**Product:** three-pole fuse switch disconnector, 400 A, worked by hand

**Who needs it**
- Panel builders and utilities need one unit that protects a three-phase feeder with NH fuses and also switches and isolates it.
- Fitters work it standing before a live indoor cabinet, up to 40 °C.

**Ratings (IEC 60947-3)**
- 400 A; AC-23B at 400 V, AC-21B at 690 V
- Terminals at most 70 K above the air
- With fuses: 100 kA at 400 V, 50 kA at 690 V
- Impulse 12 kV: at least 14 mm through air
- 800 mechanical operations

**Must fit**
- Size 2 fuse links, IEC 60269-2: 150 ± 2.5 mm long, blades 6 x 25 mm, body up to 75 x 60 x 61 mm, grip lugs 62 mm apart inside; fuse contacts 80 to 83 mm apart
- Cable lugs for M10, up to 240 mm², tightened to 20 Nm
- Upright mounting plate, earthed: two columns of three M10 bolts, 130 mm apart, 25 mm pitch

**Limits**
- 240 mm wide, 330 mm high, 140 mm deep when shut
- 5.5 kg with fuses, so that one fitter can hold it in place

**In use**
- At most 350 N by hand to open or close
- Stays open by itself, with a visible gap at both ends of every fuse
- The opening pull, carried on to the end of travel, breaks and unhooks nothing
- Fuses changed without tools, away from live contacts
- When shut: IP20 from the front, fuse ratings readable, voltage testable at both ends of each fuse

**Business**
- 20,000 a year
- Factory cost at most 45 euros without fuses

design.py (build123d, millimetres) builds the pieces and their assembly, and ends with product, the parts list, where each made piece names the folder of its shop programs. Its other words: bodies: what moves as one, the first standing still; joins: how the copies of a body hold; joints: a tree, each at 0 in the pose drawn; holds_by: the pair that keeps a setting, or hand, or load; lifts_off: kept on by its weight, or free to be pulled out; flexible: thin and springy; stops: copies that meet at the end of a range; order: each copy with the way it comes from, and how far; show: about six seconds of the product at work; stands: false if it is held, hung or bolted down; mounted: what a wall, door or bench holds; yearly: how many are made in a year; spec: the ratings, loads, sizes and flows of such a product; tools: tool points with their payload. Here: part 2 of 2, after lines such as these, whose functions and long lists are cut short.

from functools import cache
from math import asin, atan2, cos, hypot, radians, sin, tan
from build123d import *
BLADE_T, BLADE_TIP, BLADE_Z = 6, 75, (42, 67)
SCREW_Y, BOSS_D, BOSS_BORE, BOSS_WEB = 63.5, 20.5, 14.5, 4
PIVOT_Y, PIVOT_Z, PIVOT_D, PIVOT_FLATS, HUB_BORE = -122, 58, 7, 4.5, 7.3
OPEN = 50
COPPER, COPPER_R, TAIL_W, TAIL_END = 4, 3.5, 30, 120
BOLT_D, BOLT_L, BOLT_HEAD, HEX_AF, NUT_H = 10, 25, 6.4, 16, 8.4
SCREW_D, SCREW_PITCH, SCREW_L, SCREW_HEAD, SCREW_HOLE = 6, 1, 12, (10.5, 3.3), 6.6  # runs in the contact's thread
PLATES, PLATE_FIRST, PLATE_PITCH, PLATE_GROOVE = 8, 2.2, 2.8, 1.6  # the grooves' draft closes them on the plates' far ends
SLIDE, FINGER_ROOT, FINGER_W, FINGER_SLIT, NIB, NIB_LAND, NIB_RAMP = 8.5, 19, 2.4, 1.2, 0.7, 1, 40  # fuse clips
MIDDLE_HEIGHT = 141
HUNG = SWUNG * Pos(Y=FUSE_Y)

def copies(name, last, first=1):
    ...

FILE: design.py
def leaning(angle, length=1):
    """A move that leans forward from upright."""
    return [0, length * sin(radians(angle)), length * cos(radians(angle))]


FUSE = "NH2 fuse link gG 400 A 690 V 30 W, IEC 60269-2"
FUSES = [[f"Fuse body-{k}", f"Fuse end-{k}", f"Fuse end-{k + 3}", f"Fuse indicator-{k}"] for k in (1, 2, 3)]
FRONT, BACK, BELOW = [0, 1, 0], [0, -1, 0], [0, 0, -1]
HINGE = {"at": [0, PIVOT_Z, MIDDLE_HEIGHT + PIVOT_Y], "axis": [1, 0, 0]}
BLADES_MIDDLE = list((HUNG * Pos(Z=sum(BLADE_Z) / 2)).position)
NYLON = {"material": "PA6-GF30 V0", "finish": "#dcdcdc plastic"}

product = {
    "name": "NH2 three-pole fuse switch disconnector",
    "yearly": 20000,
    "pieces": {
        "Base": {"folder": "base", **NYLON},
        "Nut holder": {"folder": "nut_holder", **NYLON},
        "Middle nut holder": {"folder": "middle_nut_holder", **NYLON},
        "Lower shield": {"folder": "lower_shield", **NYLON},
        "Upper shield": {"folder": "upper_shield", **NYLON},
        "Arc chute": {"folder": "arc_chute", **NYLON},
        "Cover": {"folder": "cover", **NYLON},
        "Window": {"folder": "window", "material": "PC V0", "finish": "clear"},
        # the jaws get a film of contact grease: at a friction of 0.2 to 0.3 the handle takes 195 to 290 N
        "Contact": {"folder": "contact", "material": "copper ETP", "finish": "silver",
                    "threads": [{"male": False, "d": SCREW_D, "pitch": SCREW_PITCH, "from": [0, SCREW_Y, 0], "to": [0, SCREW_Y, COPPER]}]},
        "Jaw spring": {"folder": "jaw_spring", "material": "spring steel", "finish": "zinc steel"},
        "Splitter plate": {"folder": "splitter_plate", "material": "steel DC01", "finish": "zinc steel"},
        "Contact screw": {"bought": f"ISO7380 M{SCREW_D}x{SCREW_L}"},
        "Screw washer": {"bought": f"ISO7089 M{SCREW_D}"},
        "Disc spring": {"bought": "disc spring DIN 2093 A, 12.5 x 6.2 x 0.7, 660 N", "material": "spring steel 51CrV4",
                        "finish": "phosphated, dark grey", "grams": 0.51, "flexible": True},
        "Terminal bolt": {"bought": f"ISO4017 M{BOLT_D}x{BOLT_L}"},
        "Terminal nut": {"bought": f"ISO4032 M{BOLT_D}"},
        "Terminal washer": {"bought": f"ISO7089 M{BOLT_D}"},
        "Lock washer": {"bought": "spring lock washer M10, DIN 127 B, 10.2 x 18.1 x 2.2", "material": "zinc steel",
                        "finish": "zinc steel", "grams": 2.6},
        # each fuse is one unit, sold apart from the switch; its aluminium end plates are drawn in one with the copper blades
        "Fuse body": {"bought": FUSE, "material": "ceramic steatite", "finish": "#dcdccb plastic", "grams": 420},
        "Fuse end": {"bought": FUSE, "material": "copper", "finish": "silver", "grams": 90},
        "Fuse indicator": {"bought": FUSE, "material": "PA6", "finish": "#a01818 plastic", "grams": 0.1},
    },
    "bodies": {"base": ["Base-1"], "cover": ["Cover-1", "Window-1", *sum(FUSES, [])]},
    "joins": [["Lower shield-1", "Base-1", "snap"], ["Upper shield-1", "Base-1", "snap"], ["Window-1", "Cover-1", "snap"],
              *[[name, "Upper shield-1", "snap"] for name in copies("Arc chute", 3)],
              # both lugs of a fuse hang in keyholes, and a push of 30 to 50 N clicks the upper one past its nibs
              *[[name, "Cover-1", "snap"] for name in copies("Fuse end", 6, 4)]],
    # the friction of all six contacts holds the cover shut, and its weight holds it on the open stop, where it can be lifted off
    "joints": [{"name": "close", "type": "hinge", "on": "base", "moves": "cover", **HINGE, "range": [0, OPEN],
                "lifts_off": True, "holds_by": ["Contact-5", "Fuse end-5"]}],
    "stops": [{"joint": "close", "at": angle, "between": ["Cover-1", "Base-1"]} for angle in (0, OPEN)],
    "order": [
        {"put": ["Base-1"]},
        {"put": copies("Nut holder", 4) + copies("Middle nut holder", 2), "from": FRONT, "travel": 105},
        {"put": copies("Terminal nut", 6), "from": FRONT, "travel": 95},
        # a jig spreads each spring while it is slid on; the tail then goes through its stirrup from the fuse bay
        *[step for k in range(1, 7) for step in (
            {"group": f"contact {k}", "steps": [{"put": [f"Contact-{k}"]},
                                                {"put": [f"Jaw spring-{k}"], "from": [0, 0, 1 if k < 4 else -1], "travel": 35}]},
            {"put": [f"@contact {k}"], "path": [[0, 0, 46 if k < 4 else -46], [0, 90, 0]]})],
        *[{"put": copies(name, 6), "from": BACK, "travel": 35} for name in ("Screw washer", "Disc spring", "Contact screw")],
        *[{"put": copies(name, 6), "from": FRONT, "travel": 100} for name in ("Terminal washer", "Lock washer", "Terminal bolt")],
        {"put": ["Lower shield-1", "Upper shield-1"], "from": FRONT, "travel": 105},
        *[step for k in (1, 2, 3) for step in (
            {"group": f"chute {k}", "steps": [{"put": [f"Arc chute-{k}"]},
                                              {"put": copies("Splitter plate", k * PLATES, (k - 1) * PLATES + 1), "from": BELOW, "travel": 35}]},
            {"put": [f"@chute {k}"], "from": FRONT, "travel": 35})],
        {"group": "cover", "steps": [
            {"put": ["Cover-1"]},
            {"put": ["Window-1"], "from": leaning(OPEN + 90), "travel": 30},
            *[{"put": fuse, "path": [leaning(OPEN, SLIDE), leaning(OPEN - 90, 90)]} for fuse in FUSES]]},
        {"put": ["@cover"], "path": [[0, 0, 44], [0, 150, 0]]},
    ],
    "show": [{"move": {"close": OPEN}, "seconds": 2}, {"move": {"close": OPEN}, "seconds": 1.5}, {"move": {"close": 0}, "seconds": 2}],
    "stands": False,
    "mounted": ["Base-1"],
    "spec": {
        "volts": 690, "amps": 400, "hz": 50, "ka": 50, "bil_kv": 12, "watts_lost": 120, "ip": 20, "grams": 4900,
        "loads": [{"joint": "close", "newtons": 300}],
        "mates": [["Contact-2", "NH2 base"], ["Fuse body-2", "NH2 fuse", BLADES_MIDDLE, leaning(OPEN)],
                  ["Terminal bolt-2", "stud M10"], ["Terminal bolt-5", "stud M10"]],
        # the open cover is lifted off with its fuses, which are changed away from the contacts
        "swap": {"pull": [0, 0, 1], "grip": "Cover-1", "release": "close", "live": False, "tools": False},
    },
}
